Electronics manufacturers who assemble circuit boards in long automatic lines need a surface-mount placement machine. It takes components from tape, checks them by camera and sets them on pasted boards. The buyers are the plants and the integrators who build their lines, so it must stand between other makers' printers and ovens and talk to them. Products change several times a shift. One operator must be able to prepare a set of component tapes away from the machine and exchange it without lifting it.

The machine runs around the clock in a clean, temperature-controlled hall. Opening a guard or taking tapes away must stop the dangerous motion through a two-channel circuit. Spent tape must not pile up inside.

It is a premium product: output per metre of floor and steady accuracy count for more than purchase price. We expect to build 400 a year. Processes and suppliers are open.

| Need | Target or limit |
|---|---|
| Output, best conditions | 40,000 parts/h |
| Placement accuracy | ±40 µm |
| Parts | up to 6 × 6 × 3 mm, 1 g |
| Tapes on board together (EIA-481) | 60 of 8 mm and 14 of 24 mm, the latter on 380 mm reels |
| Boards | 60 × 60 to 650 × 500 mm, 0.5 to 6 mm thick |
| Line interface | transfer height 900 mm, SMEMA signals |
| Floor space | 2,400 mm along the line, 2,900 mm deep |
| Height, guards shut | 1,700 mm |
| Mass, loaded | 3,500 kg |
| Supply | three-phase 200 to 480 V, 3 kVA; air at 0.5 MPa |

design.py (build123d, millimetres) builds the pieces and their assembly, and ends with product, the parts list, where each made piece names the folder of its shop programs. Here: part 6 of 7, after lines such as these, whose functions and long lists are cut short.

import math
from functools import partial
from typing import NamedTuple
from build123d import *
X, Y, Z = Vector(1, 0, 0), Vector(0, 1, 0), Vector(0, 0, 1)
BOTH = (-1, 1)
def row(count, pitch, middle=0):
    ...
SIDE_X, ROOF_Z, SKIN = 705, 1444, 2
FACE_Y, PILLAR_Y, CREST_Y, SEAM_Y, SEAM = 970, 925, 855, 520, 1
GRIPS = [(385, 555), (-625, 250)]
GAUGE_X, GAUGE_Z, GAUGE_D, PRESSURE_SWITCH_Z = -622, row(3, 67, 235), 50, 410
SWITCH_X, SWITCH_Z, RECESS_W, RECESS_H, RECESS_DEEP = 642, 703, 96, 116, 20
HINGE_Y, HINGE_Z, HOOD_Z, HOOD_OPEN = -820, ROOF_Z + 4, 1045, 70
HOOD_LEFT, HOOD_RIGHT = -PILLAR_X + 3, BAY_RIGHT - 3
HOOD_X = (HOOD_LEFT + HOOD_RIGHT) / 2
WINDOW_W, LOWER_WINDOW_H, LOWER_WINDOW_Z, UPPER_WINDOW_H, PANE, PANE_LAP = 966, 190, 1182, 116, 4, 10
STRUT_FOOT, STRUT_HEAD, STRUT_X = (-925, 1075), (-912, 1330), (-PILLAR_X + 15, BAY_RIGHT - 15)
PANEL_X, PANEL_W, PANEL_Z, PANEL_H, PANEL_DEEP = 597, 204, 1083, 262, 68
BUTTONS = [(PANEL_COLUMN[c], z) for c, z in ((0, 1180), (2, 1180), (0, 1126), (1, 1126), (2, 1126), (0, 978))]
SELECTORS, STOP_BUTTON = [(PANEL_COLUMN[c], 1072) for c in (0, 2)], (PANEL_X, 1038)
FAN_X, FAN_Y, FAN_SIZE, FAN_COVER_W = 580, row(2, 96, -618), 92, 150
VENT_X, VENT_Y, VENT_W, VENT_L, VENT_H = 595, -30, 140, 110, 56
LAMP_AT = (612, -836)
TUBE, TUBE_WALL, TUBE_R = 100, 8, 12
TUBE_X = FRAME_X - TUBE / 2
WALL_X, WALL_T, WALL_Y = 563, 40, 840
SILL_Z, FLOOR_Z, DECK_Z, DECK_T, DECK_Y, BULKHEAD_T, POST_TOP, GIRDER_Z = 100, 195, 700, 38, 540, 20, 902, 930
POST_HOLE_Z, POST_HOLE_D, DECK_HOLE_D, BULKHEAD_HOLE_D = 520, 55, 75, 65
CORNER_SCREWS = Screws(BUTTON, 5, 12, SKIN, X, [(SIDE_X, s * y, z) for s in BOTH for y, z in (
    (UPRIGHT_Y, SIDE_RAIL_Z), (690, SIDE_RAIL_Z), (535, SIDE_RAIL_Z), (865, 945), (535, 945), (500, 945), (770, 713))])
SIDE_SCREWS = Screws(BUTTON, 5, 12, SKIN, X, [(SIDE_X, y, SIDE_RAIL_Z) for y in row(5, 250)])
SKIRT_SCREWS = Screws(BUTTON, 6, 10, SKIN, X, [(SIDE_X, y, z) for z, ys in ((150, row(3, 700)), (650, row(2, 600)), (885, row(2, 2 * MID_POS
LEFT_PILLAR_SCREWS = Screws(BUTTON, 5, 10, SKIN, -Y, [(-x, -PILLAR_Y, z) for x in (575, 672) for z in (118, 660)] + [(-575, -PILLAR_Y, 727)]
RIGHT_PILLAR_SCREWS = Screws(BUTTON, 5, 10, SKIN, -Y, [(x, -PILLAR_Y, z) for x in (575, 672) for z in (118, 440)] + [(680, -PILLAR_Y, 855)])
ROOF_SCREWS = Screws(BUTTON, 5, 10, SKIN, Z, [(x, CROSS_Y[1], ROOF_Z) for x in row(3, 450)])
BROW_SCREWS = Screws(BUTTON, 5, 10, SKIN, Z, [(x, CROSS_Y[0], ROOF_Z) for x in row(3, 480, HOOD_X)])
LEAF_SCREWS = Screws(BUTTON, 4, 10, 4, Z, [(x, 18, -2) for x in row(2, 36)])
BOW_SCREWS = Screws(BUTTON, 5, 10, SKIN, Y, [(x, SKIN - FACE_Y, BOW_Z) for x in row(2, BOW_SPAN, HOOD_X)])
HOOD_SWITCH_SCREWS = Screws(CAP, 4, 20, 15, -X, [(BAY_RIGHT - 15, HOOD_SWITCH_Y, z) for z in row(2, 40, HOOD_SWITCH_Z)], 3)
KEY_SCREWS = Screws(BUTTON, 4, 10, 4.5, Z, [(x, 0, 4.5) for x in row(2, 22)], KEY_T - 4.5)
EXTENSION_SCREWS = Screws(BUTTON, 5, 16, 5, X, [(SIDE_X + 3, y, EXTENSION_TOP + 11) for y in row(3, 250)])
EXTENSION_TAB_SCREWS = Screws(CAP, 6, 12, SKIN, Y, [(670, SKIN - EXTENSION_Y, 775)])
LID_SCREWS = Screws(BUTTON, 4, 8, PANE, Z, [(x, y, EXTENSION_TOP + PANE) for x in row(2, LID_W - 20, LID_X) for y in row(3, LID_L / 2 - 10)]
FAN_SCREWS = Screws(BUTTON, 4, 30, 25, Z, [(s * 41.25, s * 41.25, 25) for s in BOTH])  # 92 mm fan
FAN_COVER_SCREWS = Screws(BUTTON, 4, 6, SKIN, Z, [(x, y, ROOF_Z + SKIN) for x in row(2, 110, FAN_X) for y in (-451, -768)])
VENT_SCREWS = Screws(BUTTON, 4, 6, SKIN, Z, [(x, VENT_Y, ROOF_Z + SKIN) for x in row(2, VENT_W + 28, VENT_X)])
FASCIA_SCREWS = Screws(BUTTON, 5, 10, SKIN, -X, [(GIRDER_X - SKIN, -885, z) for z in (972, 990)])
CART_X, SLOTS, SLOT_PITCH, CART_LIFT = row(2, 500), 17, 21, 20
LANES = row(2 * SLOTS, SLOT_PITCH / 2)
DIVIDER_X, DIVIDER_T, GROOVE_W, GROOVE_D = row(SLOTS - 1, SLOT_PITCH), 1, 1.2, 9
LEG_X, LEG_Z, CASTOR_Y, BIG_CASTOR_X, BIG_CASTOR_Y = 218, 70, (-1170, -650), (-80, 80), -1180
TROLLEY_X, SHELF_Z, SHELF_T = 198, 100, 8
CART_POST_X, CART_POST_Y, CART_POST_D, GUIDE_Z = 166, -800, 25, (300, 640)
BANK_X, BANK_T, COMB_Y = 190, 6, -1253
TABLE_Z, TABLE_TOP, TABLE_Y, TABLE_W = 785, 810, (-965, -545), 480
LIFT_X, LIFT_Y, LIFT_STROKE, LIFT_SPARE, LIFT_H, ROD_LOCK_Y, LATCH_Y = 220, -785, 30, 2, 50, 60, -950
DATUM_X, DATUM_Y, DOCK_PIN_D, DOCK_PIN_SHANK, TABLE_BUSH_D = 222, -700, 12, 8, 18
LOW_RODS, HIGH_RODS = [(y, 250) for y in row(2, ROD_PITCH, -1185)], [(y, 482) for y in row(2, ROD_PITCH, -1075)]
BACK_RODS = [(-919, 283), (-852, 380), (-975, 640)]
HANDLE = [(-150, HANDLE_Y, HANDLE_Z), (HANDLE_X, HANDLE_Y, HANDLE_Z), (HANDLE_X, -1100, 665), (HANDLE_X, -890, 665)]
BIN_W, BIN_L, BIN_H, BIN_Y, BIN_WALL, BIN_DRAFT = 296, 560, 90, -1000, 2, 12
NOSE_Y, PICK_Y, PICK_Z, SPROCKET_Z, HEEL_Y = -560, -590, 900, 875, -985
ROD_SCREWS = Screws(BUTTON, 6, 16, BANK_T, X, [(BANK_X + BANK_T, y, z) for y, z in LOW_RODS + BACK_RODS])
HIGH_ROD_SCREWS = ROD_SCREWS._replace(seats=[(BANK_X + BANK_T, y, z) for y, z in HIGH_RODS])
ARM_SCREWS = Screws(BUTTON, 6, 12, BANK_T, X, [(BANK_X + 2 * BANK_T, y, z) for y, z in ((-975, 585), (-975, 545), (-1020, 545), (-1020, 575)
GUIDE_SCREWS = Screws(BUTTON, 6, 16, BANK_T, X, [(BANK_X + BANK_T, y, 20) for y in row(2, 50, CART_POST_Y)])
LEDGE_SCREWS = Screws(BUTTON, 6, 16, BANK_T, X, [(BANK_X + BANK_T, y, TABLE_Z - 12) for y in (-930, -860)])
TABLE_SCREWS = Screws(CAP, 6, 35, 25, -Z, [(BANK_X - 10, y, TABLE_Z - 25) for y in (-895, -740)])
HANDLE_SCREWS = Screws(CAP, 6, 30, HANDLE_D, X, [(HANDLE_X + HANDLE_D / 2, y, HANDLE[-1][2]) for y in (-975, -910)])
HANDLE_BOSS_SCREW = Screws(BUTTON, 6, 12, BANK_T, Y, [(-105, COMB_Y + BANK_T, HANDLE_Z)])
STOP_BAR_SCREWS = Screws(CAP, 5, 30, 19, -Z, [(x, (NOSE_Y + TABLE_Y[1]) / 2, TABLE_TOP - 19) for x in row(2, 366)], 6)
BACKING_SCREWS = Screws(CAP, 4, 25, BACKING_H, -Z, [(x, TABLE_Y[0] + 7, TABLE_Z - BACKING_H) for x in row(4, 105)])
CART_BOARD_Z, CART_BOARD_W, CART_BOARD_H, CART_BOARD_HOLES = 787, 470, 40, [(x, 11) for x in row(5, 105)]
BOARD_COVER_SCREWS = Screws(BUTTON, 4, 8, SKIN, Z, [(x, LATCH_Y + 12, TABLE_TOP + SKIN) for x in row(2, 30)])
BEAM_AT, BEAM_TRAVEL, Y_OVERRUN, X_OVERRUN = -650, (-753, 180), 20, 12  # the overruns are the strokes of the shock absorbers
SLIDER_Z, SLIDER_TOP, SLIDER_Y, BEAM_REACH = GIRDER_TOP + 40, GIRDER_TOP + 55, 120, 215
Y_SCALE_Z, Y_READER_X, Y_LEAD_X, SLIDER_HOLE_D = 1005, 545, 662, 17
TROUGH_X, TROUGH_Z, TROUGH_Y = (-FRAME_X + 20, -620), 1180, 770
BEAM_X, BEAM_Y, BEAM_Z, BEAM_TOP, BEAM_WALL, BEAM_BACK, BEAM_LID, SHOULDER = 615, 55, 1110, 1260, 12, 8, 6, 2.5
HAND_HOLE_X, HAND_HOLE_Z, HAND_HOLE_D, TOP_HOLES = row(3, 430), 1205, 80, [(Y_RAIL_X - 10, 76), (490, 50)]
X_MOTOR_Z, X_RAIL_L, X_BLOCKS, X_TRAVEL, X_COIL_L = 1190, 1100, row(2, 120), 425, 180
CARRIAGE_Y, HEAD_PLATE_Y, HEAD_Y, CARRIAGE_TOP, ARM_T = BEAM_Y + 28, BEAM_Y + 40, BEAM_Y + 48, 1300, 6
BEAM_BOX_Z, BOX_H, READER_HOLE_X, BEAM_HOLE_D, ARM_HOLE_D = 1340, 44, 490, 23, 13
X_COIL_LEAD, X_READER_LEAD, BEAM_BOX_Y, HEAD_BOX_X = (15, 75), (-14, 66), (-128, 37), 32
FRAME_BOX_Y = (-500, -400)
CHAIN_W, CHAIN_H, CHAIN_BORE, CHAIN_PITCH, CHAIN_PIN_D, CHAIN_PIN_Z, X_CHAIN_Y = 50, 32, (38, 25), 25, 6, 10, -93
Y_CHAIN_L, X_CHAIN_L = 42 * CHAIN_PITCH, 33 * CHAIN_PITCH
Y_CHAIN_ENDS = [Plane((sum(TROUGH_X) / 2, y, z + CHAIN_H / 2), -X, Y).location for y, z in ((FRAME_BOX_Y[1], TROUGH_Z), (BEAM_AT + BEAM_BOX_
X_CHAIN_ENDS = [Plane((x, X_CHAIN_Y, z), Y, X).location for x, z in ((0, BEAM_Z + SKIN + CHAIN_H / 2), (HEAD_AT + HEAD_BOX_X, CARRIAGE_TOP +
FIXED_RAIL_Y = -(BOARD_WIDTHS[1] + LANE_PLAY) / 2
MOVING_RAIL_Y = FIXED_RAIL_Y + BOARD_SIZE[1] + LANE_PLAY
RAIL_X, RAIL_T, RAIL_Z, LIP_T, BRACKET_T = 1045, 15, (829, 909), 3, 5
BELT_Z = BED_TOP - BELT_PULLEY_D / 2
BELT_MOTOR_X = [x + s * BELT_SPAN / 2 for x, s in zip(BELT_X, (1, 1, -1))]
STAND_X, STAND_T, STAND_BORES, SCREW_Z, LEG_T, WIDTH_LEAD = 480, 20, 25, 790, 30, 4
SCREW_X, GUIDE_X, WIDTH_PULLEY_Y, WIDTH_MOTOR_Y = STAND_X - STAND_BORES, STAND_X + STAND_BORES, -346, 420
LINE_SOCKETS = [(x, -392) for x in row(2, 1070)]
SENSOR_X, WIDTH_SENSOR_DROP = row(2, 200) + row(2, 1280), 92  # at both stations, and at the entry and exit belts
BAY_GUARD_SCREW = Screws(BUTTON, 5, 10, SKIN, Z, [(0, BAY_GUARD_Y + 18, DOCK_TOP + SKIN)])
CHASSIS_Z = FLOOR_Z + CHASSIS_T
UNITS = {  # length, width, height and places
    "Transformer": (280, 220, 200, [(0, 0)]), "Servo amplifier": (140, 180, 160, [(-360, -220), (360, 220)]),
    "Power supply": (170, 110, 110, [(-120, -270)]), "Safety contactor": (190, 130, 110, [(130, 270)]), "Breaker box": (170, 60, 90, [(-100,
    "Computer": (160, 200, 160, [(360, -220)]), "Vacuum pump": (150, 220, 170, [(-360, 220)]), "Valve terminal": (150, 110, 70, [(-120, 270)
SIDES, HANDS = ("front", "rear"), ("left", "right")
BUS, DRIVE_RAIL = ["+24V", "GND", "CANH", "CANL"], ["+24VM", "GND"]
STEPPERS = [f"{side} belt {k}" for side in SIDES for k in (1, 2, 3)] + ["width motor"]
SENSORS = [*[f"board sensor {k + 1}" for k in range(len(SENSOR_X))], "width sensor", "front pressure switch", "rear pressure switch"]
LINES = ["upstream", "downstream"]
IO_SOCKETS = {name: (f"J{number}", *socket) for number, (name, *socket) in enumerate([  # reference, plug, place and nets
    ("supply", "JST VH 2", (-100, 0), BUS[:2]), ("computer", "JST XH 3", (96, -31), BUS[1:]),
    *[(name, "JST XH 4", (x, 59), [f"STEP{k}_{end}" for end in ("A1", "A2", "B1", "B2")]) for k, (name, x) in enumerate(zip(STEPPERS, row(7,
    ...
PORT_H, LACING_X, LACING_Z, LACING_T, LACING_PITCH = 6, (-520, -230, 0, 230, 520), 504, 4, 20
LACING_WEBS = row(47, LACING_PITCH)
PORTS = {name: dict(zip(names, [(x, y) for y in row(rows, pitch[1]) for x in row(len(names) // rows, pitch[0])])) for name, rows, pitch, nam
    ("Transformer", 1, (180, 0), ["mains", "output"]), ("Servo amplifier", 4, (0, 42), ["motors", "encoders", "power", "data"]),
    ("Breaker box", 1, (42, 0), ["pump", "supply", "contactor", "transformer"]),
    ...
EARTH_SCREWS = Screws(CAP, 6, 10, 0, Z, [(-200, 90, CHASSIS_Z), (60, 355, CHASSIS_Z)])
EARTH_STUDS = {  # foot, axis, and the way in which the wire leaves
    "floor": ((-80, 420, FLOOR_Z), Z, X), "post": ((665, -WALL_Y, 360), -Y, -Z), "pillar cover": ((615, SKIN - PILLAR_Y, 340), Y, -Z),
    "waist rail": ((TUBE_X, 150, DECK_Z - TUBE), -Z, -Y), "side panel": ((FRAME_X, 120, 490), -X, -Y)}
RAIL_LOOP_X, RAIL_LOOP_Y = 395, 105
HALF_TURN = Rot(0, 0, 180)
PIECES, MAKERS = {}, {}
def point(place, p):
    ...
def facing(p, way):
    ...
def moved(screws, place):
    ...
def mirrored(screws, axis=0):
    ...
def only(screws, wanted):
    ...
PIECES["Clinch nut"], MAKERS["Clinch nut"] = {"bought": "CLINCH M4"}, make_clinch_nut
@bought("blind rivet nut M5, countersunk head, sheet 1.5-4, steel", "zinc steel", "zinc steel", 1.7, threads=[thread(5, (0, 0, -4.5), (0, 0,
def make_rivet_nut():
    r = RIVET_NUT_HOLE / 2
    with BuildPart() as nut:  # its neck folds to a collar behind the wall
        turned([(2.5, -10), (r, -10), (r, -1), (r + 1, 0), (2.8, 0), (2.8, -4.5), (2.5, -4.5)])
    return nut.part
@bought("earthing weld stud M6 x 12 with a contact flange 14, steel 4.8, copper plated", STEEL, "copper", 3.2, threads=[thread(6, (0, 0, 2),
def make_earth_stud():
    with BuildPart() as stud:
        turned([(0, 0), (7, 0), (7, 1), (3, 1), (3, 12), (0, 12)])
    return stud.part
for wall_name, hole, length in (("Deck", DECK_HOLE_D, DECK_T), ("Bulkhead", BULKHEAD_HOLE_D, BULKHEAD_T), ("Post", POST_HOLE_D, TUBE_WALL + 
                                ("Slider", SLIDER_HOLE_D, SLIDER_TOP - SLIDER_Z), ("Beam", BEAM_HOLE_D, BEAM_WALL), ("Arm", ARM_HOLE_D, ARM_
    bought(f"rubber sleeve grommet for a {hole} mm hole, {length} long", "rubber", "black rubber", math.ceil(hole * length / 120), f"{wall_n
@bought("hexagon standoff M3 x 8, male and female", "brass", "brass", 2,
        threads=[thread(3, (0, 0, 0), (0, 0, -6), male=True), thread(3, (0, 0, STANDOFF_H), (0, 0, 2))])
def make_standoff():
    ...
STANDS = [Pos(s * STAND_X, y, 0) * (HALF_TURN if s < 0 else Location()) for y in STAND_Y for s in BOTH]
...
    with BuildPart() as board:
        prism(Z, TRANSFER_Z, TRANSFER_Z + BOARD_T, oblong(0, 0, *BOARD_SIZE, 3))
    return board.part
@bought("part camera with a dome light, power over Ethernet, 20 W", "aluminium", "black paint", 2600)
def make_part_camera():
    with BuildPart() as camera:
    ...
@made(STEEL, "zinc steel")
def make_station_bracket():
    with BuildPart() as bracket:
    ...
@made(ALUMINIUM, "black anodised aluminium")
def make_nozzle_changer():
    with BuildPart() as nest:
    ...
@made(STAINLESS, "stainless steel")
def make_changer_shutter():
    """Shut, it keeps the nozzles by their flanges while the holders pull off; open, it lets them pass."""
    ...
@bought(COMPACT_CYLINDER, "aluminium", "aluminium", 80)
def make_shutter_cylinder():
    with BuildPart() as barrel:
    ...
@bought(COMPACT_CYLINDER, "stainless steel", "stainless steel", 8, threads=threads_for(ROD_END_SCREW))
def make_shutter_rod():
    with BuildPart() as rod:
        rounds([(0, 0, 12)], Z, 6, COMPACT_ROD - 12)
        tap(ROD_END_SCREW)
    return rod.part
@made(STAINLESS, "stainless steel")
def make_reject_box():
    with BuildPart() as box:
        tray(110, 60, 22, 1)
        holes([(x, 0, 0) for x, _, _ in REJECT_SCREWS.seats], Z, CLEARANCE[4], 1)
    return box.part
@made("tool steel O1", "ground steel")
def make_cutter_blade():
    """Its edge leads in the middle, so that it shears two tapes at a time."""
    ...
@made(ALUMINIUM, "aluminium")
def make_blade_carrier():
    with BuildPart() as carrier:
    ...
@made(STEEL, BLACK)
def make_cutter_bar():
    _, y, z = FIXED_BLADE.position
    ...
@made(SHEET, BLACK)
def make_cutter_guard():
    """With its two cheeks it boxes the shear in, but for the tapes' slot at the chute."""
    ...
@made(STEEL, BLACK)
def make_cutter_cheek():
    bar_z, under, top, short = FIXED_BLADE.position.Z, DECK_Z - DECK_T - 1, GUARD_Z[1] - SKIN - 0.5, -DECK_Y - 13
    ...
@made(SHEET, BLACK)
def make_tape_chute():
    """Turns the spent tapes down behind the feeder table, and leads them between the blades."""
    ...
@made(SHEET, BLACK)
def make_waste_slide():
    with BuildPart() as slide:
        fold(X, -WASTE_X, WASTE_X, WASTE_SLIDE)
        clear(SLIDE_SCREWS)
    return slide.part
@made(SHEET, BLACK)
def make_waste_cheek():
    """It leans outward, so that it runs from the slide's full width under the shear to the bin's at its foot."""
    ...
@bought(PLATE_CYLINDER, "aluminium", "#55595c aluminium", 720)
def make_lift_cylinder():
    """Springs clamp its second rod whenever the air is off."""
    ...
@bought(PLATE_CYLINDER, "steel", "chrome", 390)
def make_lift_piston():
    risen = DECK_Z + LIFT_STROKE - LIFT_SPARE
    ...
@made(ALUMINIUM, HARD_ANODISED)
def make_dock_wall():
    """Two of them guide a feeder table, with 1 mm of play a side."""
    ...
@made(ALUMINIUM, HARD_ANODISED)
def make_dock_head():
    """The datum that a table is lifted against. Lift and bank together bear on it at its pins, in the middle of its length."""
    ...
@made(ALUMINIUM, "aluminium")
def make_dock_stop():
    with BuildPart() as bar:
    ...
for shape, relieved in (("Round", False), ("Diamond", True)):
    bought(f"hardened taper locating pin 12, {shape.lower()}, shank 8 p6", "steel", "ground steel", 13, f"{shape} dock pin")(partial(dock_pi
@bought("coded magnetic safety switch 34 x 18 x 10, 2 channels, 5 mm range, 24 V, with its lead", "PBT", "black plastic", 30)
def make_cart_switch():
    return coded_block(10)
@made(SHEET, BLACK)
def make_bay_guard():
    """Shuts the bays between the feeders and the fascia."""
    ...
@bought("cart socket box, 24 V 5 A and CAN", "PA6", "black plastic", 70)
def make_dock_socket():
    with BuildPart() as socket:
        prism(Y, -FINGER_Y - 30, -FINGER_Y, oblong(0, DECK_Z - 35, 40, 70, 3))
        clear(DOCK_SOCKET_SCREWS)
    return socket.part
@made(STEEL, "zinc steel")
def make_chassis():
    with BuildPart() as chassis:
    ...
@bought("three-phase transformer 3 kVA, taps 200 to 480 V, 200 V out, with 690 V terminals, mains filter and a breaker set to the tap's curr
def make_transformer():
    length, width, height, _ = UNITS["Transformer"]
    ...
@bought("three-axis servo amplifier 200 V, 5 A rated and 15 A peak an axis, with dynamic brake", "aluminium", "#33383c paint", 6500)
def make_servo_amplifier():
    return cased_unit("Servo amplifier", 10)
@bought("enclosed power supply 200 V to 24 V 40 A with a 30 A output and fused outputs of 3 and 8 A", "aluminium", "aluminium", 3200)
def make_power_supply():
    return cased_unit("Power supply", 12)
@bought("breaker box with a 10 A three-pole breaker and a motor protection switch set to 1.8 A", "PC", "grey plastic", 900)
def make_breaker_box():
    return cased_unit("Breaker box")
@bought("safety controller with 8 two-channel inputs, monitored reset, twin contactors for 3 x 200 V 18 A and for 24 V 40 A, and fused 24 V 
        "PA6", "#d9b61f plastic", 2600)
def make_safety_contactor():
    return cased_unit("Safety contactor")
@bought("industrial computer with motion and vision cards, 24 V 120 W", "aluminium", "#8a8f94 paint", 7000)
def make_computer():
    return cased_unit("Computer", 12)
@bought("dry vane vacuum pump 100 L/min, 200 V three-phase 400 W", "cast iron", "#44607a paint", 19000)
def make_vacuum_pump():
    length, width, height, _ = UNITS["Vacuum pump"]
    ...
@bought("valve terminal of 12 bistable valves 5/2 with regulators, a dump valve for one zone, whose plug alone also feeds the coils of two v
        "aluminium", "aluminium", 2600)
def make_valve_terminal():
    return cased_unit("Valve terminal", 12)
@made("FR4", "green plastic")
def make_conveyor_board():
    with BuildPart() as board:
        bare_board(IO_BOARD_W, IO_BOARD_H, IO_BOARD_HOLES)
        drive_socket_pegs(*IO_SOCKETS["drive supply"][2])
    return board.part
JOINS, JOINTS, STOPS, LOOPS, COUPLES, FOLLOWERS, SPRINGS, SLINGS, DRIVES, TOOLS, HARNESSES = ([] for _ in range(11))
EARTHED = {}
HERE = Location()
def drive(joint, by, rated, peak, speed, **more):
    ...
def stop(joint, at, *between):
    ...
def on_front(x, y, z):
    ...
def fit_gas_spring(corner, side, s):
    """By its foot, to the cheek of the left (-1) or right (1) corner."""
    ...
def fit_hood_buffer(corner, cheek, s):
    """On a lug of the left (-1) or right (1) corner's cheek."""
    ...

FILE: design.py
def fit_corners(half, side):
    """The two corner covers of one side, the right one with the operator's panel. Gives their copies by name."""
    got = {}
    left = half.aside()
    face = left.put("Left corner face")
    left.put("Left corner side", way=-X, weld=[face])
    got["hood buffer"] = fit_hood_buffer(left, left.put("Left corner cheek", way=X, weld=[face]), -1)
    fit_gas_spring(left, side, -1)
    half.fit(left, f"{side} left corner", -Y)

    got["bench"] = right = half.aside()
    got["corner"] = face = right.put("Right corner face")
    got["corner side"] = right.put("Right corner side", way=X, weld=[face])
    cheek = right.put("Right corner cheek", way=-X, weld=[face])
    right.put("Operator box", Plane((PANEL_X, -FACE_Y - PANEL_DEEP, PANEL_Z), X, Y).location, -Y, weld=[face])
    housing = right.put("Screen housing", way=-Y, weld=[face])
    for s in BOTH:
        right.put("Screen cheek", Pos(PANEL_X + s * (PANEL_W - SKIN) / 2 - SKIN / 2, 0, 0), X * s, weld=[housing])
    right.put("Screen neck", way=-Y, weld=[housing])
    fit_hood_buffer(right, cheek, 1)
    right.clinch_nuts(face, only(FAN_COVER_SCREWS, lambda x, y, z: y < -SEAM_Y), at_each(FAN_SCREWS, FANS))
    right.clinch_nuts(cheek, HOOD_SWITCH_SCREWS)
    got["screen"], glass = right.unit(["Screen case", "Screen glass"], SCREEN.location, SCREEN.z_dir, snap=[housing])
    JOINS.append([glass, got["screen"], "glue"])
    on_panel = lambda spot: on_front(spot[0], -FACE_Y - PANEL_DEEP, spot[1])
    got["keys"] = [right.device(["Push button", "Button cap"], on_panel(spot)) for spot in BUTTONS] + [right.device(["Selector"], on_panel(spot)) for spot in SELECTORS]
    got["stop"] = right.device(["Stop button", "Stop mushroom"], on_panel(STOP_BUTTON))
    got["lamp"] = right.device(["Signal lamp"], Pos(*LAMP_AT, ROOF_Z))
    got["hood switch"] = right.put("Hood switch", way=-X)
    right.screw(HOOD_SWITCH_SCREWS)
    fit_gas_spring(right, side, 1)
    half.fit(right, f"{side} right corner", [Z * 4, Y * -800])
    got["fans"] = half.several("Roof fan", FANS)
    half.screw(*[moved(FAN_SCREWS, fan) for fan in FANS])
    return got


def fit_pillars(half, side):
    got = {}
    left = half.aside()
    cover = left.put("Left pillar cover")
    got["gauges"] = [left.unit(["Gauge", "Gauge dial"], on_front(GAUGE_X, -PILLAR_Y, z), -Y, snap=[cover])[0] for z in GAUGE_Z]
    got["pressure switch"] = left.put("Pressure switch", on_front(GAUGE_X, -PILLAR_Y, PRESSURE_SWITCH_Z), -Y, snap=[cover])
    half.fit(left, f"{side} left pillar", -Y)
    right = half.aside()
    cover = right.put("Right pillar cover")
    right.put("Switch recess", on_front(SWITCH_X, SKIN + RECESS_DEEP - PILLAR_Y, SWITCH_Z), Y, weld=[cover])
    right.earth_stud("pillar cover", cover)
    in_recess = on_front(SWITCH_X, RECESS_DEEP - PILLAR_Y, SWITCH_Z)
    right.device(["Main switch", "Main switch lock"] if side == "front" else ["Mains gland"], in_recess)
    if side == "front":
        right.put("Main switch block", in_recess, Y)
    half.fit(right, f"{side} right pillar", -Y)
    wire_earth(half, side, "post", "pillar cover")
    half.screw(LEFT_PILLAR_SCREWS, RIGHT_PILLAR_SCREWS)
    return got


def fit_fascia(half, side):
    half.put("Bay guard", way=[Z * 12, Y * -500])
    half.screw(at_each(BAY_GUARD_SCREW, DOCKS), way=[Z * 130, Y * -400])
    guard = half.aside()
    fascia = guard.put("Fascia")
    guard.several("Slot strip", [Pos(x, 0, 0) for x in CART_X], Y, glue=[fascia])
    half.fit(guard, f"{side} fascia", -Y)
    half.screw(FASCIA_SCREWS, mirrored(FASCIA_SCREWS))

def fit_sides(half, side):
    half.put("Upper side panel", way=X)
    door = half.aside()
    skirt = door.put("Lower side panel")
    door.earth_stud("side panel", skirt)
    door.several("Pocket pull", [Pos(SIDE_X, y, z) for y, z in GRIPS], X, snap=[skirt])
    half.fit(door, f"{side} lower side panel", X)
    wire_earth(half, side, "waist rail", "side panel")
    half.screw(CORNER_SCREWS, SIDE_SCREWS, SKIRT_SCREWS)
    PIECES["Button screw M6x10"]["finish"] = "blackened steel"
    tunnel = half.aside()
    cover = tunnel.put("Extension cover")
    tunnel.put("Extension end", way=X, weld=[cover])
    tunnel.put("Extension floor", way=-Z, weld=[cover])
    tunnel.put("Extension flange", weld=[cover])
    tunnel.clinch_nuts(cover, LID_SCREWS)
    half.fit(tunnel, f"{side} extension cover", X)
    half.screw(EXTENSION_SCREWS)
    for tab in (EXTENSION_TAB_SCREWS, mirrored(EXTENSION_TAB_SCREWS, 1)):
        half.screw(tab, way=[X * 170, tab.out * 200, Z * 300])  # in through the lid's opening
    half.put("Extension lid")
    half.screw(LID_SCREWS)


def fit_roof(machine, halves):
    roof = machine.aside()
    roof.clinch_nuts(roof.put("Roof"), VENT_SCREWS, *both_halves(only(FAN_COVER_SCREWS, lambda x, y, z: y > -SEAM_Y)))
    machine.fit(roof, "roof")
    vent = machine.aside(Pos(VENT_X, VENT_Y, ROOF_Z))
    cowl = vent.put("Vent cowl")
    for s in BOTH:
        vent.put("Vent grille", Pos(0, s * (VENT_L - SKIN) / 2 - SKIN / 2, 0), Y * s, weld=[cowl])
    machine.fit(vent, "vent")
    machine.screw(VENT_SCREWS)
    for side, half in halves.items():
        half.put("Roof end")
        guard = half.aside()
        cover = guard.put("Fan cover")
        for s in BOTH:
            guard.put("Fan cover cheek", Pos(FAN_X + s * (FAN_COVER_W - SKIN) / 2 - SKIN / 2, 0, 0), X * s, weld=[cover])
        half.fit(guard, f"{side} fan cover")
        half.screw(ROOF_SCREWS, BROW_SCREWS, FAN_COVER_SCREWS)


def fit_hood(half, side, buffer):
    name = f"{side} hood"
    lid = half.aside(body=name)
    hood = lid.put("Hood")
    ribs = HOOD_LEFT + 1, HOOD_RIGHT - 6
    for s, x in zip(BOTH, ribs):
        lid.put("Hood rib", Pos(x, 0, 0), X * s, weld=[hood])
    lid.put("Hood bar", way=Y, weld=[hood])
    lid.put("Hood key plate", way=Y, weld=[hood])
    lid.put("Upper window", UPPER_WINDOW.location, -UPPER_WINDOW.z_dir, glue=[hood])
    window = lid.put("Lower window", LOWER_WINDOW.location, [Y * 1, X * -12, Y * 300], glue=[hood])
    lid.put("Window stiffener", LOWER_WINDOW.location * Pos(-HOOD_X, 0, -SKIN - PANE), Y, glue=[window])
    lid.put("Hood handle", way=-Y)
    lid.put("Coded key", HOOD_KEY, Y)
    lid.screw(BOW_SCREWS, moved(KEY_SCREWS, HOOD_KEY))
    half.fit(lid, name, -Y)
    for hinge in HINGES:
        leaves = half.unit(["Hinge leaf", "Hinge flap"], hinge, moving=name)
        half.screw(moved(LEAF_SCREWS, hinge))
        half.at(body=name).screw(moved(LEAF_SCREWS, hinge * HALF_TURN))
    half.joint(name, "hinge", (HOOD_X, HINGE_Y, HINGE_Z), -X, (0, HOOD_OPEN), holds_by=leaves)
    stop(name, 0, hood, buffer)
    for s, rib in zip(BOTH, (ribs[0] + 5, ribs[1])):
        half.at(body=name).put("Strut head pin", facing((rib, *STRUT_HEAD), X * -s), [X * -35 * s])


def thin_load(first, count, black=()):
    """Thin feeders from that lane on, drawing from the upper and the lower rack in turn."""
    return [(lane, "Black reel" if lane in black else "White reel", "Lower tape" if lane % 2 else "Upper tape") for lane in range(first, first + count)]


def wide_load(lane, reels):
    load = []
    for name in reels:
        load.append((lane, name, "Short tape" if name == "Small reel" else "Medium tape" if name == "Card reel" else "Wide tape"))
        lane += REELS[name][1]
    return load


LOADS = {
    "front": (thin_load(0, 2 * SLOTS, black=(0, 1, 6, 7, 13, 27)),
              wide_load(0, ["Wide card reel", "Small reel", "Wide card reel", "Card reel", "Wide card reel", "Blue reel", "Small reel",
                            "Wide card reel", "Small reel", "Card reel"])),
    "rear": (thin_load(12, 6), wide_load(12, ["Wide card reel", "Card reel"])),
}


def build_trolley(cart, big_castor_x):
    shelf = cart.put("Trolley shelf")
    for s in BOTH:
        side = cart.put("Trolley side", Pos(s * (TROLLEY_X + BANK_T / 2) - BANK_T / 2, 0, 0), X * s, weld=[shelf])
        cart.put("Trolley leg", Pos(s * LEG_X, 0, 0), -Z, weld=[side])
        cart.put("Trolley nose", Pos(s * (TROLLEY_X - 29), -1208, 0), weld=[shelf])
    spots = [(s * LEG_X, y) for s in BOTH for y in CASTOR_Y]
    for spot in spots:  # the castors swivel and roll once the cart is undocked
        cart.unit(["Castor fork", "Castor wheel"], Pos(*spot, LEG_Z), -Z)
    cart.nuts(10, [(*spot, LEG_Z + 10) for spot in spots], Z)
    cart.unit(["Big castor fork", "Big castor wheel"], Pos(big_castor_x, BIG_CASTOR_Y, SHELF_Z), -Z)
    for s in BOTH:
        post = cart.at(Pos(s * CART_POST_X, CART_POST_Y, 0))
        post.put("Post sleeve", weld=[shelf])
        post.put("Cart post")
        post.screw(POST_FOOT_SCREW)
    return shelf


def build_bank(bank, name, two_tiers, load):
    """The feeder table with its reel racks. Gives the table, the board and the rods."""
    to_left = lambda inner, thickness: Pos(-2 * inner - thickness, 0, 0)
    comb = bank.put("Rack comb")
    bank.put("Bank side", way=X, weld=[comb])
    bank.put("Bank side", to_left(BANK_X, BANK_T), -X, weld=[comb])
    rods = {spot: bank.put("Rack rod", Pos(0, *spot)) for spot in LOW_RODS + BACK_RODS}
    bank.several("Table ledge", [HERE, to_left(BANK_X - 20, 20)])
    bank.screw(ROD_SCREWS, mirrored(ROD_SCREWS), LEDGE_SCREWS, mirrored(LEDGE_SCREWS))
    for turn in (HERE, Pos(0, 2 * CART_POST_Y, 0) * HALF_TURN):
        for z in GUIDE_Z:
            level = bank.at(turn * Pos(0, 0, z))
            guide = level.put("Bank guide", way=[-X * 60])
            level.put("Bank bush", Pos(CART_POST_X, CART_POST_Y, 0), [Z * 45], press=[guide])
            level.screw(GUIDE_SCREWS)
    free = [x for x in DIVIDER_X if not any(LANES[lane] < x < LANES[lane + REELS[reel_name][1] - 1] for lane, reel_name, _ in load)]
    dividers = [Pos(x, 0, 0) for x in free]
    bank.several("Lower divider", dividers, [Z * 60, Y * -450], rests=[rods[spot] for spot in LOW_RODS + BACK_RODS[:2]])
    if two_tiers:
        bank.several("Rack arm", [HERE, to_left(BANK_X, BANK_T)], -Y)
        bank.put("Rack strap", way=X)
        bank.put("Rack strap", to_left(BANK_X + BANK_T, BANK_T), -X)
        rods |= {spot: bank.put("Rack rod", Pos(0, *spot)) for spot in HIGH_RODS}
        bank.screw(ARM_SCREWS, mirrored(ARM_SCREWS), HIGH_ROD_SCREWS, mirrored(HIGH_ROD_SCREWS))
        bank.several("Upper divider", dividers, [Z * 25, Y * -250], rests=[rods[spot] for spot in HIGH_RODS + BACK_RODS[2:]])
    top = bank.aside()
    table = top.put("Feeder table")
    top.several("Table bush", [Pos(s * DATUM_X, DATUM_Y, TABLE_TOP) for s in BOTH], press=[table])
    top.put("Feeder stop")
    top.put("Board backing", way=-Z)
    top.put("Coded key", CART_KEY, Y)
    top.screw(STOP_BAR_SCREWS, BACKING_SCREWS, moved(KEY_SCREWS, CART_KEY))
    bank.fit(top, f"{name} table")
    grip = bank.aside()
    handle = grip.put("Cart handle")
    grip.several("Handle sleeve", [facing(p, X) for p in HANDLE_SCREWS.seats], X, weld=[handle])
    grip.put("Handle boss", way=Y, weld=[handle])
    grip.put("Handle cap", facing(HANDLE[0], -X), -X, press=[handle])
    bank.fit(grip, f"{name} handle", -Y)
    bank.screw(TABLE_SCREWS, mirrored(TABLE_SCREWS), HANDLE_SCREWS, HANDLE_BOSS_SCREW)
    board = bank.board("Cart board", CART_BOARD, CART_BOARD_HOLES)
    bank.several("Cart board cover", BOARD_COVERS)
    bank.screw(at_each(BOARD_COVER_SCREWS, BOARD_COVERS))
    return table, board, rods


def load_bank(bank, name, table, rods, load):
    spots = []
    for lane, reel_name, tape_name in load:
        lanes = REELS[reel_name][1]
        size, sprocket = {1: "Thin", 2: "Medium", 4: "Wide"}[lanes], f"{name} feeder {lane + 1}"
        slot = bank.at(Pos(sum(LANES[lane:lane + lanes]) / lanes, 0, 0))
        parts = [slot.copy(f"{size} feeder"), slot.copy(f"{size} feeder grip"), slot.copy(f"{size} tape guide", THIN_GUIDES[lane % 2] if lanes == 1 else WIDE_GUIDE),
                 slot.copy(f"{size} feeder sprocket", Pos(0, PICK_Y, SPROCKET_Z), sprocket)]
        slot.step(parts, -Y)
        JOINS.append([parts[0], table, "snap"])
        slot.joint(sprocket, "hinge", (0, PICK_Y, SPROCKET_Z), -X)
        drive(sprocket, (parts[0], parts[-1]), 0.25, 0.4, 250)
        spots.append((slot, reel_name, tape_name))
    used = {lane + k for lane, reel_name, _ in load for k in range(REELS[reel_name][1])}
    for lane in [lane for lane in range(len(LANES)) if lane not in used][::4]:
        bank.put("Blank feeder", Pos(sum(LANES[lane:lane + 4]) / 4, 0, 0), -Y, snap=[table])
    cradles = {LOW_REEL: LOW_RODS, LARGE_REEL_AT: LARGE_RODS, HIGH_REEL: HIGH_RODS}
    spools = [slot.put(reel_name, Pos(REEL_ASIDE.get(tape_name, 0), *TAPES[tape_name][2]), [Z * 22, -Y * 400], rests=[rods[spot] for spot in cradles[TAPES[tape_name][2]]])
              for slot, reel_name, tape_name in spots]
    for (slot, _, tape_name), spool in zip(spots, spools):
        slot.put(tape_name, way="wound", linked=[spool])  # it comes on its reel, and runs on through the feeder into the chute


def fit_carts(half, side, lifts):
    """Both carts of one side, docked and lifted. Gives their boards."""
    boards = []
    for hand, x, big_castor_x, load, cylinders in zip(("left", "right"), CART_X, BIG_CASTOR_X, LOADS[side], lifts):
        name = f"{side} {hand} cart"
        cart = half.aside(Pos(x, 0, 0))
        shelf = build_trolley(cart, big_castor_x)
        bank = cart.aside(body=f"{name} lift")
        table, board, rods = build_bank(bank, name, hand == "left", load)
        cart.fit(bank, f"{name} bank")
        for s in BOTH:
            post = cart.at(Pos(s * CART_POST_X, CART_POST_Y, 0))
            post.put("Post cap", way=[Y * 120])
            post.screw(POST_CAP_SCREW)
        cart.put("Waste bin", Pos(0, BIN_Y, SHELF_Z + SHELF_T), -Y, rests=[shelf])
        half.fit(cart, name, [Z * -CART_LIFT, -Y * 900])  # it rolls in with the pistons down; only its bank is then lifted
        half.steps[-1]["aside"] = {piston: [0, 0, LIFT_SPARE - LIFT_STROKE] for _, piston in cylinders}
        load_bank(half.at(Pos(x, 0, 0), bank.body), name, table, rods, load)
        cart.joint(bank.body, "slide", (0, CART_POST_Y, GUIDE_Z[1]), Z, (-CART_LIFT, 0))
        JOINS.extend([table, piston, "rests"] for _, piston in cylinders)
        drive(bank.body, cylinders[0], 1750, 1750, 20, brake=True)  # two 50 mm pistons at 0.5 MPa, less friction
        boards.append(board)
    return boards


# ---- Wiring but for the carts' cables
CUT_LENGTHS = {  # free lengths from hold to hold, run by run
    "X coil": [79], "X read head": [28], "Transformer to breaker": [470], "Breaker to contactor": [405, 515], "Breaker to supply": [535], "Pump cable": [865],
    "Drive rail": [960], "Board drive supply": [830], "Computer supply": [310, 250, 345], "Relay supply": [505, 480], "Board supply": [600], "Board bus": [315],
    "Terminal bus": [1215], "Drive power front": [645, 355], "Drive power rear": [535], "Drive data front": [325, 240, 240, 275], "Drive data rear": [730],
    "Air inlet": [480, 380, 225], "Belt motor 1": [610, 315, 310], "Belt motor 2": [490, 285, 305], "Belt motor 3": [465, 305, 315], "Width motor": [1340],
    "Board sensor 1": [550, 665, 250], "Board sensor 2": [670, 250], "Line upstream": [390, 80, 210, 190, 550, 245, 610],
    "Line downstream": [390, 80, 210, 190, 525, 535], "Width sensor": [1370, 115],
    "Moving rail": [425, 380, 535, 470, 250, 200, 250, 250, 155, 510, 245, 130, 510, 275, 100],
    "Gantry feed front": [250, 225, 580, 645, 395, 935, 265, 250, 240, 380, 245, 240, 245, 297, 570, 1015, 595, 141, 99],
    "Gantry feed rear": [250, 225, 410, 315, 365, 600, 570, 305, 535, 580, 285, 240, 240, 305, 1015, 595, 141, 99], "Y band": [Y_CHAIN_L],
    "X band": [290, 190, 190, X_CHAIN_L + 40], "Y1 motor": [270], "Y1 read head": [320], "Y2 motor": [310, 445, 445, 260], "Y2 read head": [200, 445, 445, 265],
    "Head bus": [205], "Head drive supply": [200], "Head vacuum": [92], "Head blow-off": [115], "Valve bus": [185], "Left servo": [110], "Right servo": [85],
    "Board camera": [225, 170], "Part camera front": [795], "Part camera rear": [1295], "Dock front left": [605, 595, 125], "Dock front right": [760, 125],
    "Dock rear left": [1485, 125], "Dock rear right": [950, 625, 125],
    "Cylinders front": [310, 700, 1065, 655, 480, 425, 195, 160, 200, 200, 330, 340, 225, 200, 295, 210, 180, 875, 255, 240, 740, 200, 295, 185, 340],
    "Cylinders rear": [405, 265, 375, 255, 420, 460, 195, 160, 200, 200, 315, 340, 220, 200, 295, 210, 180, 890, 255, 240, 755, 200, 295, 180, 340],
    "Panel front": [455, 310, 850, 280, 1040, 270, 165, 70, 265, 175, 245, 165, 125, 285, 240, 115, 230, 240, 190, 280, 355, 115, 205],
    "Panel rear": [545, 330, 405, 510, 305, 300, 290, 265, 345, 1050, 270, 165, 70, 265, 175, 245, 165, 125, 285, 240, 115, 230, 240, 190, 280, 355, 115, 205],
    "Earth of the pillar cover": [335], "Gauges front": [965, 580, 255, 305, 725, 345, 280, 210, 110, 85],
    "Gauges rear": [565, 300, 1075, 740, 345, 280, 210, 110, 85], "Mains": [180, 790, 250, 200, 105, 405, 240, 160, 245, 305, 270, 740], "Earth of the base": [145],
    "Dump valve": [325], "Earth of the side panel": [380], "Cart cable": [615],
}
PHASES, COLOURS = ["L1", "L2", "L3"], ["brown", "blue", "white", "green", "yellow", "grey", "pink", "red", "black", "violet"]
THERMISTOR, TWO_CHANNELS = ["X_T1", "X_T2"], (11, 12, 21, 22)
POWER_CABLE, DRIVE_CABLE, RAIL_CABLE = ("4x1.5 cable", 8), ("2x2.5 chain cable", 8.3), ("2x6 cable", 11.5)
MOTOR_CABLE, X_MOTOR_CABLE, MOTORS_CABLE = ("4x0.75 screened chain cable", 6.9), ("6x0.75 screened chain cable", 8.1), ("12x0.75 screened chain cable", 10.7)
ENCODER_CABLE, ENCODERS_CABLE = ("6x0.14 screened twisted-pair chain cable", 4.5), ("18x0.14 screened twisted-pair chain cable", 7.3)
SUPPLY_CABLE, BUS_CABLE, CAN_CABLE = ("2x1 cable", 5.8), ("4x0.5 twisted-pair chain cable", 5.8), ("3x0.25 screened twisted-pair cable", 4.6)
STEPPER_CABLE, SENSOR_CABLE, SAFETY_CABLE = ("4x0.25 twisted-pair chain cable", 4.7), ("3x0.14 cable", 3.2), ("4x0.25 cable", 4.7)
SIGNAL_CABLE, RESET_CABLE = ("4x0.14 cable", 3.9), ("2x0.25 cable", 4.2)
ETHERNET, HOSE, THIN_HOSE = ("Cat6 chain cable", 5.8), ("PU hose 8x5", 8), ("PU hose 4x2.5", 4)
LOOM_Z, PILLAR_WAY_Y = LACING_Z + 8, -897
FREE_WEBS = {x: list(LACING_WEBS) for x in LACING_X}


class Loom:
    """One harness, laid after the bench's last step. Points and ways are the bench's."""

    def __init__(self, name, bench):
        self.bench, self.pins, self.spots = bench, {}, {}
        self.lengths = (length for key, lengths in CUT_LENGTHS.items() if name.startswith(key) for length in lengths)
        self.form = {"name": name, "after": bench.steps[-1]["put"][0], "ends": {}, "holds": {}, "runs": [], "wires": [], "cables": []}
        HARNESSES.append(self.form)

    def end(self, key, on, by, at, out, row=None, **more):
        self.pins[key], self.spots[key] = [], Vector(at)
        self.form["ends"][key] = {**({"on": on} if on else {}), "by": by, "at": self.bench.point(*at), "along" if by in ("strip", "splice") else "out": self.bench.way(out),
                                  "row": self.bench.way(row or (Y if abs(out.X) else X)), **more}
        return key

    def socket(self, key, board, reference, nets, **more):
        self.pins[key], self.form["ends"][key] = list(nets), {"board": board, "ref": reference, "keyed": "label", **more}
        return key

    def outlet(self, name):
        """A socket of the conveyor board."""
        reference, _, spot, nets = IO_SOCKETS[name]
        self.spots[reference] = point(self.bench.origin.inverse() * IO_BOARD, (*spot, 0))
        return self.socket(reference, "Conveyor board-1", reference, nets)

    def port(self, unit, name, by, number=1, **more):
        at = Vector(*UNITS[unit][3][number - 1], CHASSIS_Z) + Vector(*PORTS[unit][name], UNITS[unit][2] + PORT_H)
        return self.end(f"{unit} {name}".lower(), f"{unit}-{number}", by, point(self.bench.origin.inverse(), at), Z, keyed="label", **more)

    def stud(self, name, number):
        foot, axis, out = EARTH_STUDS[name]
        return self.end(name, EARTHED[name][number], "ring M6", Vector(foot) + axis, out, axis)

    def hold(self, at, along, **by):
        """A tie, a piece that grips, or with neither a loose breakout."""
        key = f"h{len(self.form['holds']) + 1}"
        self.spots[key], self.form["holds"][key] = Vector(at), {**by, "at": self.bench.point(*at), "along": self.bench.way(along)}
        return key

    def mount(self, at, out, along, d, bench=None, way=()):
        """A tie on a mount that is stuck to the face at that point, for a bundle of that diameter."""
        mount = (bench or self.bench).put("Tie mount", Plane(at[1:], along, out).location, [out * 8, *way], glue=[at[0]])
        self.form["after"] = self.bench.steps[-1]["put"][0]
        return self.hold(Vector(at[1:]) + out * (4.8 + d / 2), along, tie=mount, row=self.bench.way(out.cross(along)))

    def lace(self, x, y, d):
        """A tie round the nearest free web of a lacing bar."""
        sign = self.bench.way(X)[0]
        web = min(FREE_WEBS[sign * x], key=lambda at: abs(at - sign * y))
        FREE_WEBS[sign * x].remove(web)
        return self.hold((x, sign * web, LACING_Z + d / 2 + 0.3), X, tie=f"Lacing bar-{LACING_X.index(sign * x) + 1}")

    def run(self, first, *via, **how):
        route = [first]
        for step in via:
            if isinstance(route[-1], str):
                route.append(next(self.lengths, 0))
            route.append(step if isinstance(step, str) else self.bench.point(*step))
        self.form["runs"].append({"via": route, **how})

    def over(self, start, goal, d):
        """The way up from a port and across the electrical bay to a point (x, y), tied to each lacing bar on the way."""
        a, b = Vector(self.spots[start].X, self.spots[start].Y, LOOM_Z), Vector(*goal, LOOM_Z)
        bars = [x for x in sorted(LACING_X, reverse=b.X < a.X) if min(a.X, b.X) + 70 < x < max(a.X, b.X) - 70]
        return [start, a, *[self.lace(x, a.Y + (x - a.X) * (b.Y - a.Y) / (b.X - a.X), d) for x in bars], b]

    def pin(self, end, net):
        self.pins[end] += [net] * (net not in self.pins[end])
        return str(self.pins[end].index(net) + 1)

    def cable(self, sort, a, b, nets=(), amps=0.1):
        cores = [[net, self.pin(a, net), self.pin(b, net), "green-yellow" if net == "PE" else COLOURS[k % 10], 0.05 if net in ("PE", *BUS[2:], *THERMISTOR) else amps]
                 for k, net in enumerate(nets)]
        self.form["cables"].append({"kind": sort[0], "d": sort[1], "from": a, "to": b, **({"cores": cores} if cores else {})})

    def wires(self, size, a, b, nets, amps=0.1, colours=COLOURS):
        self.form["wires"] += [[net, f"{a}.{self.pin(a, net)}", f"{b}.{self.pin(b, net)}", f"{size} {'green-yellow' if net == 'PE' else colours[k]}", amps]
                               for k, net in enumerate(nets)]

    def lead(self, sort, via, nets=(), amps=0.1, **how):
        """A cable with a run of its own."""
        self.run(*via, **how)
        self.cable(sort, via[0], via[-1], nets, amps)


def motor_nets(*axes):
    return [f"{axis}_{phase}" for axis in axes for phase in "UVW"] + ["PE"] + THERMISTOR * ("X" in axes)


def encoder_nets(*axes):
    return [f"{axis}_{line}" for axis in axes for line in ("5V", "0V", "MA+", "MA-", "SLO+", "SLO-")]


def wire_chassis(machine):
    power, pair = "pluggable 5.08 4", "pluggable 5.08 2"
    links = [("Transformer to breaker", POWER_CABLE, ("Transformer", "output", power), ("Breaker box", "transformer", power), [*PHASES, "PE"], 8.7),
             ("Breaker to contactor", POWER_CABLE, ("Breaker box", "contactor", power), ("Safety contactor", "transformer", power), [*PHASES, "PE"], 6),
             ("Breaker to supply", POWER_CABLE, ("Breaker box", "supply", power), ("Power supply", "transformer", power), [*PHASES, "PE"], 3),
             ("Pump cable", POWER_CABLE, ("Breaker box", "pump", power), ("Vacuum pump", "power", power), [*PHASES, "PE"], 1.8),
             ("Drive rail", RAIL_CABLE, ("Power supply", "drive rail", "Powerpole 2"), ("Safety contactor", "drive rail", "Powerpole 2"), BUS[:2], 25),
             ("Board drive supply", DRIVE_CABLE, ("Safety contactor", "board", "Mega-Fit 2"), "drive supply", DRIVE_RAIL, 7),
             ("Computer supply", SUPPLY_CABLE, ("Power supply", "computer", pair), ("Computer", "supply", pair), BUS[:2], 5),
             ("Relay supply", SUPPLY_CABLE, ("Power supply", "contactor", pair), ("Safety contactor", "supply", pair), BUS[:2], 0.5),
             ("Board supply", SUPPLY_CABLE, ("Power supply", "board", pair), "supply", BUS[:2], 2),
             ("Board bus", CAN_CABLE, ("Computer", "board", "D-sub 9"), "computer", BUS[1:], 0.1),
             ("Terminal bus", BUS_CABLE, ("Valve terminal", "bus", "M12 4"), "valve terminal", IO_SOCKETS["valve terminal"][3], 0.4)]
    for number, side in enumerate(SIDES, 1):
        links += [(f"Drive power {side}", POWER_CABLE, ("Safety contactor", f"{side} drives", power), ("Servo amplifier", "power", power, number), [*PHASES, "PE"], 3),
                  (f"Drive data {side}", ETHERNET, ("Computer", f"{side} drives", "RJ45"), ("Servo amplifier", "data", "RJ45", number), (), 0)]
    for name, sort, a, b, nets, amps in links:
        loom = Loom(name, machine)
        a, b = loom.port(*a), loom.outlet(b) if isinstance(b, str) else loom.port(*b)
        goal = (175, -325) if name == "Terminal bus" else tuple(loom.spots[b])[:2]
        way = [a, (280, -275, 450)] if name == "Board bus" else loom.over(a, goal, sort[1])
        loom.lead(sort, [*way, b], nets, amps)
    loom = Loom("Air inlet", machine)
    loom.lead(HOSE, [loom.port("Valve terminal", "inlet", "fitting"), (-200, 380, 380),
                     loom.mount(("Base floor-1", -420, 440, FLOOR_Z), Z, Y, 8, way=[Z * 350, Y * -150, X * -400]), (-420, 530, 260), (-500, 630, 235),
                     loom.mount(("Base wall-2", -WALL_X, 730, 200), X, Y, 8), (-525, 820, 185), loom.end("shop air", None, "open", (-518, 940, 170), -Y)])


def wire_mains(machine):
    loom, (x, _, z) = Loom("Mains", machine), (SWITCH_X, 0, SWITCH_Z)
    through_posts = [(TUBE_X, -760, z), (TUBE_X + 8, -540, POST_HOLE_Z + 10), (TUBE_X + 8, -400, POST_HOLE_Z + 10)]
    under_rail = lambda s: loom.mount((f"Waist rail-{1 + (s < 0)}", s * 630, s * -230, DECK_Z - TUBE), -Z, Y, 12)
    inlet = loom.end("supply", None, "open", (-x, PILLAR_Y + 50, 560), Z, fitted_in_place=True)
    gland = loom.hold((-x, PILLAR_Y - RECESS_DEEP + 6, z), Y, by="Mains gland-1")
    strip = loom.end("jacket", None, "strip", (-330, 60, LOOM_Z), X)
    earth = loom.end("earth", "Chassis-1", "ring M6", EARTH_SCREWS.seats[0], -X, Z, fitted_in_place=True)
    back = RECESS_DEEP + 34 - PILLAR_Y
    poles = {str(k): [u, back, v] for k, (v, u) in enumerate([(v, u) for v in row(2, -16, z) for u in row(3, 10, x)], 1)}
    switch = loom.end("main switch", "Main switch block-1", "ferrule", (x, back, z), Y, pins=poles)
    transformer = loom.port("Transformer", "mains", "ferrule", pitch=10)
    fork, middle = loom.lace(-230, 60, 9), loom.lace(0, 40, 12)
    loom.lead(("4x2.5 rubber cable", 11.2), [inlet, gland, *[(-a, -b, c) for a, b, c in through_posts], under_rail(-1), loom.lace(-520, 60, 11.2), strip], [*PHASES, "PE"], 8.7)
    loom.run(strip, fork)
    loom.run(fork, (-170, 80, 440), (-260, 90, 260), earth)
    loom.run(fork, middle)
    loom.run(transformer, middle)
    loom.run(middle, loom.lace(230, 0, 12), loom.lace(520, -40, 12), under_rail(1), *through_posts[::-1], switch, cover="grey sleeve")
    loom.wires("2.5 mm2 600 V", strip, switch, PHASES, 8.7)
    loom.wires("2.5 mm2 600 V", switch, transformer, ["T1", "T2", "T3"], 8.7)
    loom.wires("2.5 mm2 600 V", strip, earth, ["PE"])

    loom = Loom("Earth of the base", machine)
    ends = loom.end("chassis", "Chassis-1", "ring M6", EARTH_SCREWS.seats[1], -X, Z), loom.stud("floor", 0)
    loom.run(*ends)
    loom.wires("4 mm2 600 V", *ends, ["PE"])
    loom = Loom("Dump valve", machine)
    relay, valve = (loom.port(unit, "dump valve", "pluggable 5.08 2") for unit in ("Safety contactor", "Valve terminal"))
    loom.lead(SUPPLY_CABLE, [relay, (40, 335, 380), valve], ["AIR_ON", "GND"], 0.2)  # with the coils of the clamps' valves


def wire_earth(half, side, *studs):
    """The bond of a cover that has mains behind it, long enough to set the cover down."""
    loom = Loom(f"Earth of the {studs[1]} {side}", half)
    ends = [loom.stud(name, SIDES.index(side)) for name in studs]
    loom.run(ends[0], (loom.spots[ends[0]] + loom.spots[ends[1]]) / 2 + EARTH_STUDS[studs[0]][2] * 150, ends[1])
    loom.wires("4 mm2 600 V", *ends, ["PE"])


def wire_conveyor(machine):
    rail_y = MOVING_RAIL_Y
    hole = lambda s, t, u=0, v=0: [(s * 320 + u, t * 410 + v, z) for z in (DECK_Z - 70, DECK_Z + 15)]
    for k, (x, tie_x) in enumerate(zip(BELT_MOTOR_X, (-320, 314, 336))):
        loom, way = Loom(f"Belt motor {k + 1}", machine), hole(math.copysign(1, x), -1, 14 * k - 20, 16)
        motor = loom.end("motor", f"Belt motor-{k + 4}", "JST XH 4", (x, FIXED_RAIL_Y - RAIL_T - 40, BELT_Z), -Y, keyed="label")
        under_deck = loom.mount(("Deck-1", tie_x, -335, DECK_Z - DECK_T), -Z, Y, 4.7, way=[Z * -100, X * math.copysign(500, x)])
        loom.lead(STEPPER_CABLE, [*loom.over(loom.outlet(STEPPERS[k]), (way[0][0], -240), 4.7), under_deck, way[1], motor], IO_SOCKETS[STEPPERS[k]][3], 1.2)
    loom, way = Loom("Width motor", machine), hole(1, 1, 15, -10)
    motor = loom.end("motor", "Width motor-1", "JST XH 4", (SCREW_X - 28, WIDTH_MOTOR_Y + 44, SCREW_Z), -X)
    loom.lead(STEPPER_CABLE, [*loom.over(loom.outlet("width motor"), way[0][:2], 4.7), *way, motor], IO_SOCKETS["width motor"][3], 1.8)
    for k, (s, x) in enumerate(zip(BOTH, SENSOR_X)):
        loom, way = Loom(f"Board sensor {k + 1}", machine), hole(s, -1, -24 * s)
        sensor = loom.end("sensor", f"Board sensor-{k + 1}", "lead", (x, FIXED_RAIL_Y + 7, 836), -Z)
        outlet = loom.outlet(SENSORS[k])
        way = (loom.over(outlet, way[0][:2], 3.2) if s < 0 else [outlet, (265, -310, 450)]) + way
        loom.lead(SENSOR_CABLE, [*way, loom.mount(("Deck-1", 2 * x, -370, DECK_Z), Z, X, 3.2), (x, FIXED_RAIL_Y, 730), sensor], IO_SOCKETS[SENSORS[k]][3])
    for k, (s, x, line, box) in enumerate(zip(BOTH, SENSOR_X[2:], LINES, LINE_SOCKETS)):
        loom = Loom(f"Line {line}", machine)
        gather, fork = loom.lace(s * 230, -380, 7), loom.mount(("Deck-1", s * 440, box[1], DECK_Z), Z, X, 7)
        sensor = loom.end("sensor", f"Board sensor-{k + 3}", "lead", (x, FIXED_RAIL_Y + 7, 836), -Z)
        socket = loom.end("socket", f"Line socket-{k + 1}", "spring", (box[0] - s * 18, box[1], DECK_Z + 15), X * -s, pitch=2)
        loom.run(gather, *hole(s, -1, 24 * s, -6), fork, cover="ties")
        loom.run(fork, socket)
        loom.run(fork, (s * 510, -352, DECK_Z + 8), loom.mount((f"Waist rail-{2 - k}", s * 630, -345, DECK_Z), Z, X, 3.2), (s * 670, -320, 720), (x, FIXED_RAIL_Y + 7, 780), sensor)
        for name, sort, end in ((SENSORS[k + 2], SENSOR_CABLE, sensor), (line, SIGNAL_CABLE, socket)):
            outlet = loom.outlet(name)
            loom.run(*loom.over(outlet, (s * 150, -380), sort[1]), gather)
            loom.cable(sort, outlet, end, IO_SOCKETS[name][3])
    loom, way = Loom("Width sensor", machine), hole(1, 1, -15, -10)
    sensor = loom.end("sensor", "Width sensor-1", "lead", point(STANDS[-1] * WIDTH_SENSOR, (15, 7, 845)), -X)
    loom.lead(SENSOR_CABLE, [*loom.over(loom.outlet("width sensor"), way[0][:2], 3.2), *way, loom.mount(("Deck-1", 370, 335, DECK_Z), Z, X, 3.2), sensor],
              IO_SOCKETS["width sensor"][3])

    loom, way, rail = Loom("Moving rail", machine), hole(-1, -1, 0, 20), machine.at(body="rail width")
    board_end, fixed = loom.lace(-230, -330, 10), loom.mount(("Deck-1", -RAIL_LOOP_X, 105, DECK_Z), Z, Y, 5)
    moving = loom.mount(("Loop bracket-1", -RAIL_LOOP_X, rail_y + RAIL_LOOP_Y, RAIL_Z[0]), Z, Y, 10, rail)
    loom.run(board_end, *way, loom.mount(("Deck-1", -375, -260, DECK_Z), Z, Y, 10), fixed, cover="ties")
    loom.run(fixed, (-RAIL_LOOP_X, 310, 772), moving, cover="bonded")
    for k, (name, x) in enumerate(zip(STEPPERS[3:], BELT_MOTOR_X), 1):
        outlet, motor = loom.outlet(name), loom.end(name, f"Belt motor-{k}", "JST XH 4", (-x, rail_y + RAIL_T + 12, BELT_Z - 21), -Z)
        along_rail = [loom.mount(("Conveyor rail-1", at, rail_y + RAIL_T, 843), Y, X, 4.7, rail) for at in row(3, 240)] if x < 0 else []
        loom.run(*loom.over(outlet, (-100, -320), 4.7), board_end)
        loom.run(moving, *along_rail, motor)
        loom.cable(STEPPER_CABLE, outlet, motor, IO_SOCKETS[name][3], 1.2)


def up_the_pillar(s):
    """From the electrical bay through the posts into the left (-1) or right (1) pillar."""
    return [(s * TUBE_X, -330, POST_HOLE_Z - 6), (s * TUBE_X, -420, POST_HOLE_Z - 6), (s * TUBE_X, -WALL_Y, POST_HOLE_Z - 6), (s * TUBE_X, PILLAR_WAY_Y, POST_HOLE_Z + 60)]


def fit_chain(bench, axis, moving, fixed_end, anchors):
    """The band folds between this body and the one that moves."""
    SLINGS.append([bench.at(fixed_end).put(f"{axis} energy chain", way=[Z * 30], snap=anchors), bench.body, moving])

def wire_gantry(half, side):
    n, axes, trough_x = SIDES.index(side) + 1, ("Y1", "Y2", "X"), sum(TROUGH_X) / 2

    def band(loom, a, b, axes):
        loom.cable(MOTORS_CABLE if len(axes) > 1 else X_MOTOR_CABLE, a, b, motor_nets(*axes), 4 if len(axes) > 1 else 3)
        loom.cable(ENCODERS_CABLE if len(axes) > 1 else ENCODER_CABLE, a, b, encoder_nets(*axes))
        loom.cable(DRIVE_CABLE, a, b, DRIVE_RAIL, 13)
        loom.cable(BUS_CABLE, a, b, BUS, 0.6)
        for sort in (ETHERNET, HOSE, THIN_HOSE):
            loom.cable(sort, a, b)

    loom = Loom(f"Gantry feed {side}", half)
    box = loom.end("box", f"Frame junction box-{n}", "spring", (trough_x, FRAME_BOX_Y[0], TROUGH_Z + BOX_H / 2), -Y, pitch=1)
    gather = loom.lace(-520, -220, 25)
    for sort, port, nets, amps in ((MOTORS_CABLE, ("Servo amplifier", "motors", "pluggable 5.08 12", n), motor_nets(*axes), 4),
                                   (ENCODERS_CABLE, ("Servo amplifier", "encoders", "D-sub 25", n), encoder_nets(*axes), 0.1),
                                   (SUPPLY_CABLE, ("Power supply", f"{side} head", "pluggable 5.08 2"), BUS[:2], 0.6),
                                   (DRIVE_CABLE, ("Safety contactor", f"{side} head", "Mega-Fit 2"), DRIVE_RAIL, 13),
                                   (THIN_HOSE, ("Valve terminal", f"{side} head", "fitting"), (), 0),
                                   (CAN_CABLE, ("Computer", f"{side} head", "D-sub 9"), BUS[2:], 0.1),
                                   (ETHERNET, ("Computer", f"{side} camera", "RJ45"), (), 0), (HOSE, ("Vacuum pump", f"{side} head", "fitting"), (), 0)):
        start = loom.port(*port)
        loom.run(*([start] if port[0] == "Servo amplifier" else loom.over(start, (-400, -200), sort[1])), gather)
        loom.cable(sort, start, box, nets, amps)
    loom.run(gather, *up_the_pillar(-1), loom.mount((f"Corner post-{6 - 2 * n}", -TUBE_X, -WALL_Y, 770), -Y, Z, 25), *[(trough_x, y, z) for y, z in ((-900, 900), (-918, 980), (-918, 1120))],
             (trough_x, -830, TROUGH_Z + 20), *[loom.mount((f"Y trough-{n}", trough_x, y, TROUGH_Z), Z, Y, 25) for y in (-740, -600)], box, cover="ties")

    fit_chain(half, "Y", f"{side} Y", Y_CHAIN_ENDS[0], [f"Frame junction box-{n}", f"Beam junction box-{n}"])
    loom = Loom(f"Y band {side}", half)
    ends = [loom.end(name.lower(), f"{name} junction box-{n}", "mould", end.position, Y) for name, end in zip(("Frame", "Beam"), Y_CHAIN_ENDS)]
    loom.run(*ends, chain=True)
    band(loom, *ends, axes)

    beam = half.at(Pos(0, BEAM_AT, 0), f"{side} Y")
    fit_chain(beam, "X", f"{side} X", X_CHAIN_ENDS[0], [f"Carrier bracket-{n}", f"Head junction box-{n}"])
    loom = Loom(f"X band {side}", beam)
    ends = [loom.end("beam", f"Beam junction box-{n}", "mould", (-580, X_CHAIN_Y, BEAM_BOX_Z), -Z, Y),
            loom.end("head", f"Head junction box-{n}", "mould", X_CHAIN_ENDS[1].position, X)]
    anchors = [loom.mount((f"X trough-{n}", x, X_CHAIN_Y, BEAM_Z + SKIN), Z, X, 22) for x in row(3, 190, -230)]
    loom.run(ends[0], *anchors, cover="ties")
    loom.run(anchors[-1], ends[1], chain=True)
    band(loom, *ends, axes[2:])

    for k, (s, axis) in enumerate(zip(BOTH, axes)):
        along_beam = lambda loom, y, d: [loom.mount((f"X beam-{n}", x, y, BEAM_Z + BEAM_WALL), Z, X, d, way=[Z * 72, Y * -200]) for x in HAND_HOLE_X[::-1] if s > 0]
        loom = Loom(f"{axis} motor {side}", beam)
        loom.lead(MOTOR_CABLE, [loom.end("coil", f"Y coil-{2 * n - 1 + k}", "lead", (s * Y_LEAD_X, 0, SLIDER_Z), Z), (s * (BEAM_X + 5), -8, 1150), *along_beam(loom, -25, 6.9),
                                loom.end("box", f"Beam junction box-{n}", "M12 power 4", (-562 - 22 * k, -14, BEAM_BOX_Z), -Z, keyed="label",
                                         fitted_in_place=True)], motor_nets(axis), 4)
        loom = Loom(f"{axis} read head {side}", beam)
        loom.lead(ENCODER_CABLE, [loom.end("read head", f"Y read head-{2 * n - 1 + k}", "lead", (s * (Y_READER_X - 8), 0, 1035), X * -s), (s * READER_HOLE_X, 0, BEAM_Z - 25),
                                  (s * READER_HOLE_X, 0, BEAM_Z + 25), *along_beam(loom, 25, 4.5),
                                  loom.end("box", f"Beam junction box-{n}", "M12 8", (-562 - 22 * k, 16, BEAM_BOX_Z), -Z, keyed="label")], encoder_nets(axis))


def wire_carriage(plate, side):
    n = SIDES.index(side) + 1
    for name, spot, z, sort, nets, amps in (("X coil", X_COIL_LEAD, X_MOTOR_Z + 35, X_MOTOR_CABLE, motor_nets("X"), 3),
                                            ("X read head", X_READER_LEAD, BEAM_TOP + 16, ENCODER_CABLE, encoder_nets("X"), 0.1)):
        loom = Loom(f"{name} {side}", plate)
        loom.lead(sort, [loom.end("unit", f"{name}-{n}", "lead", (*spot, z), Z, pitch=0.8),
                         loom.end("box", f"Head junction box-{n}", "spring", (*spot, CARRIAGE_TOP + ARM_T), -Z, pitch=0.8)], nets, amps)
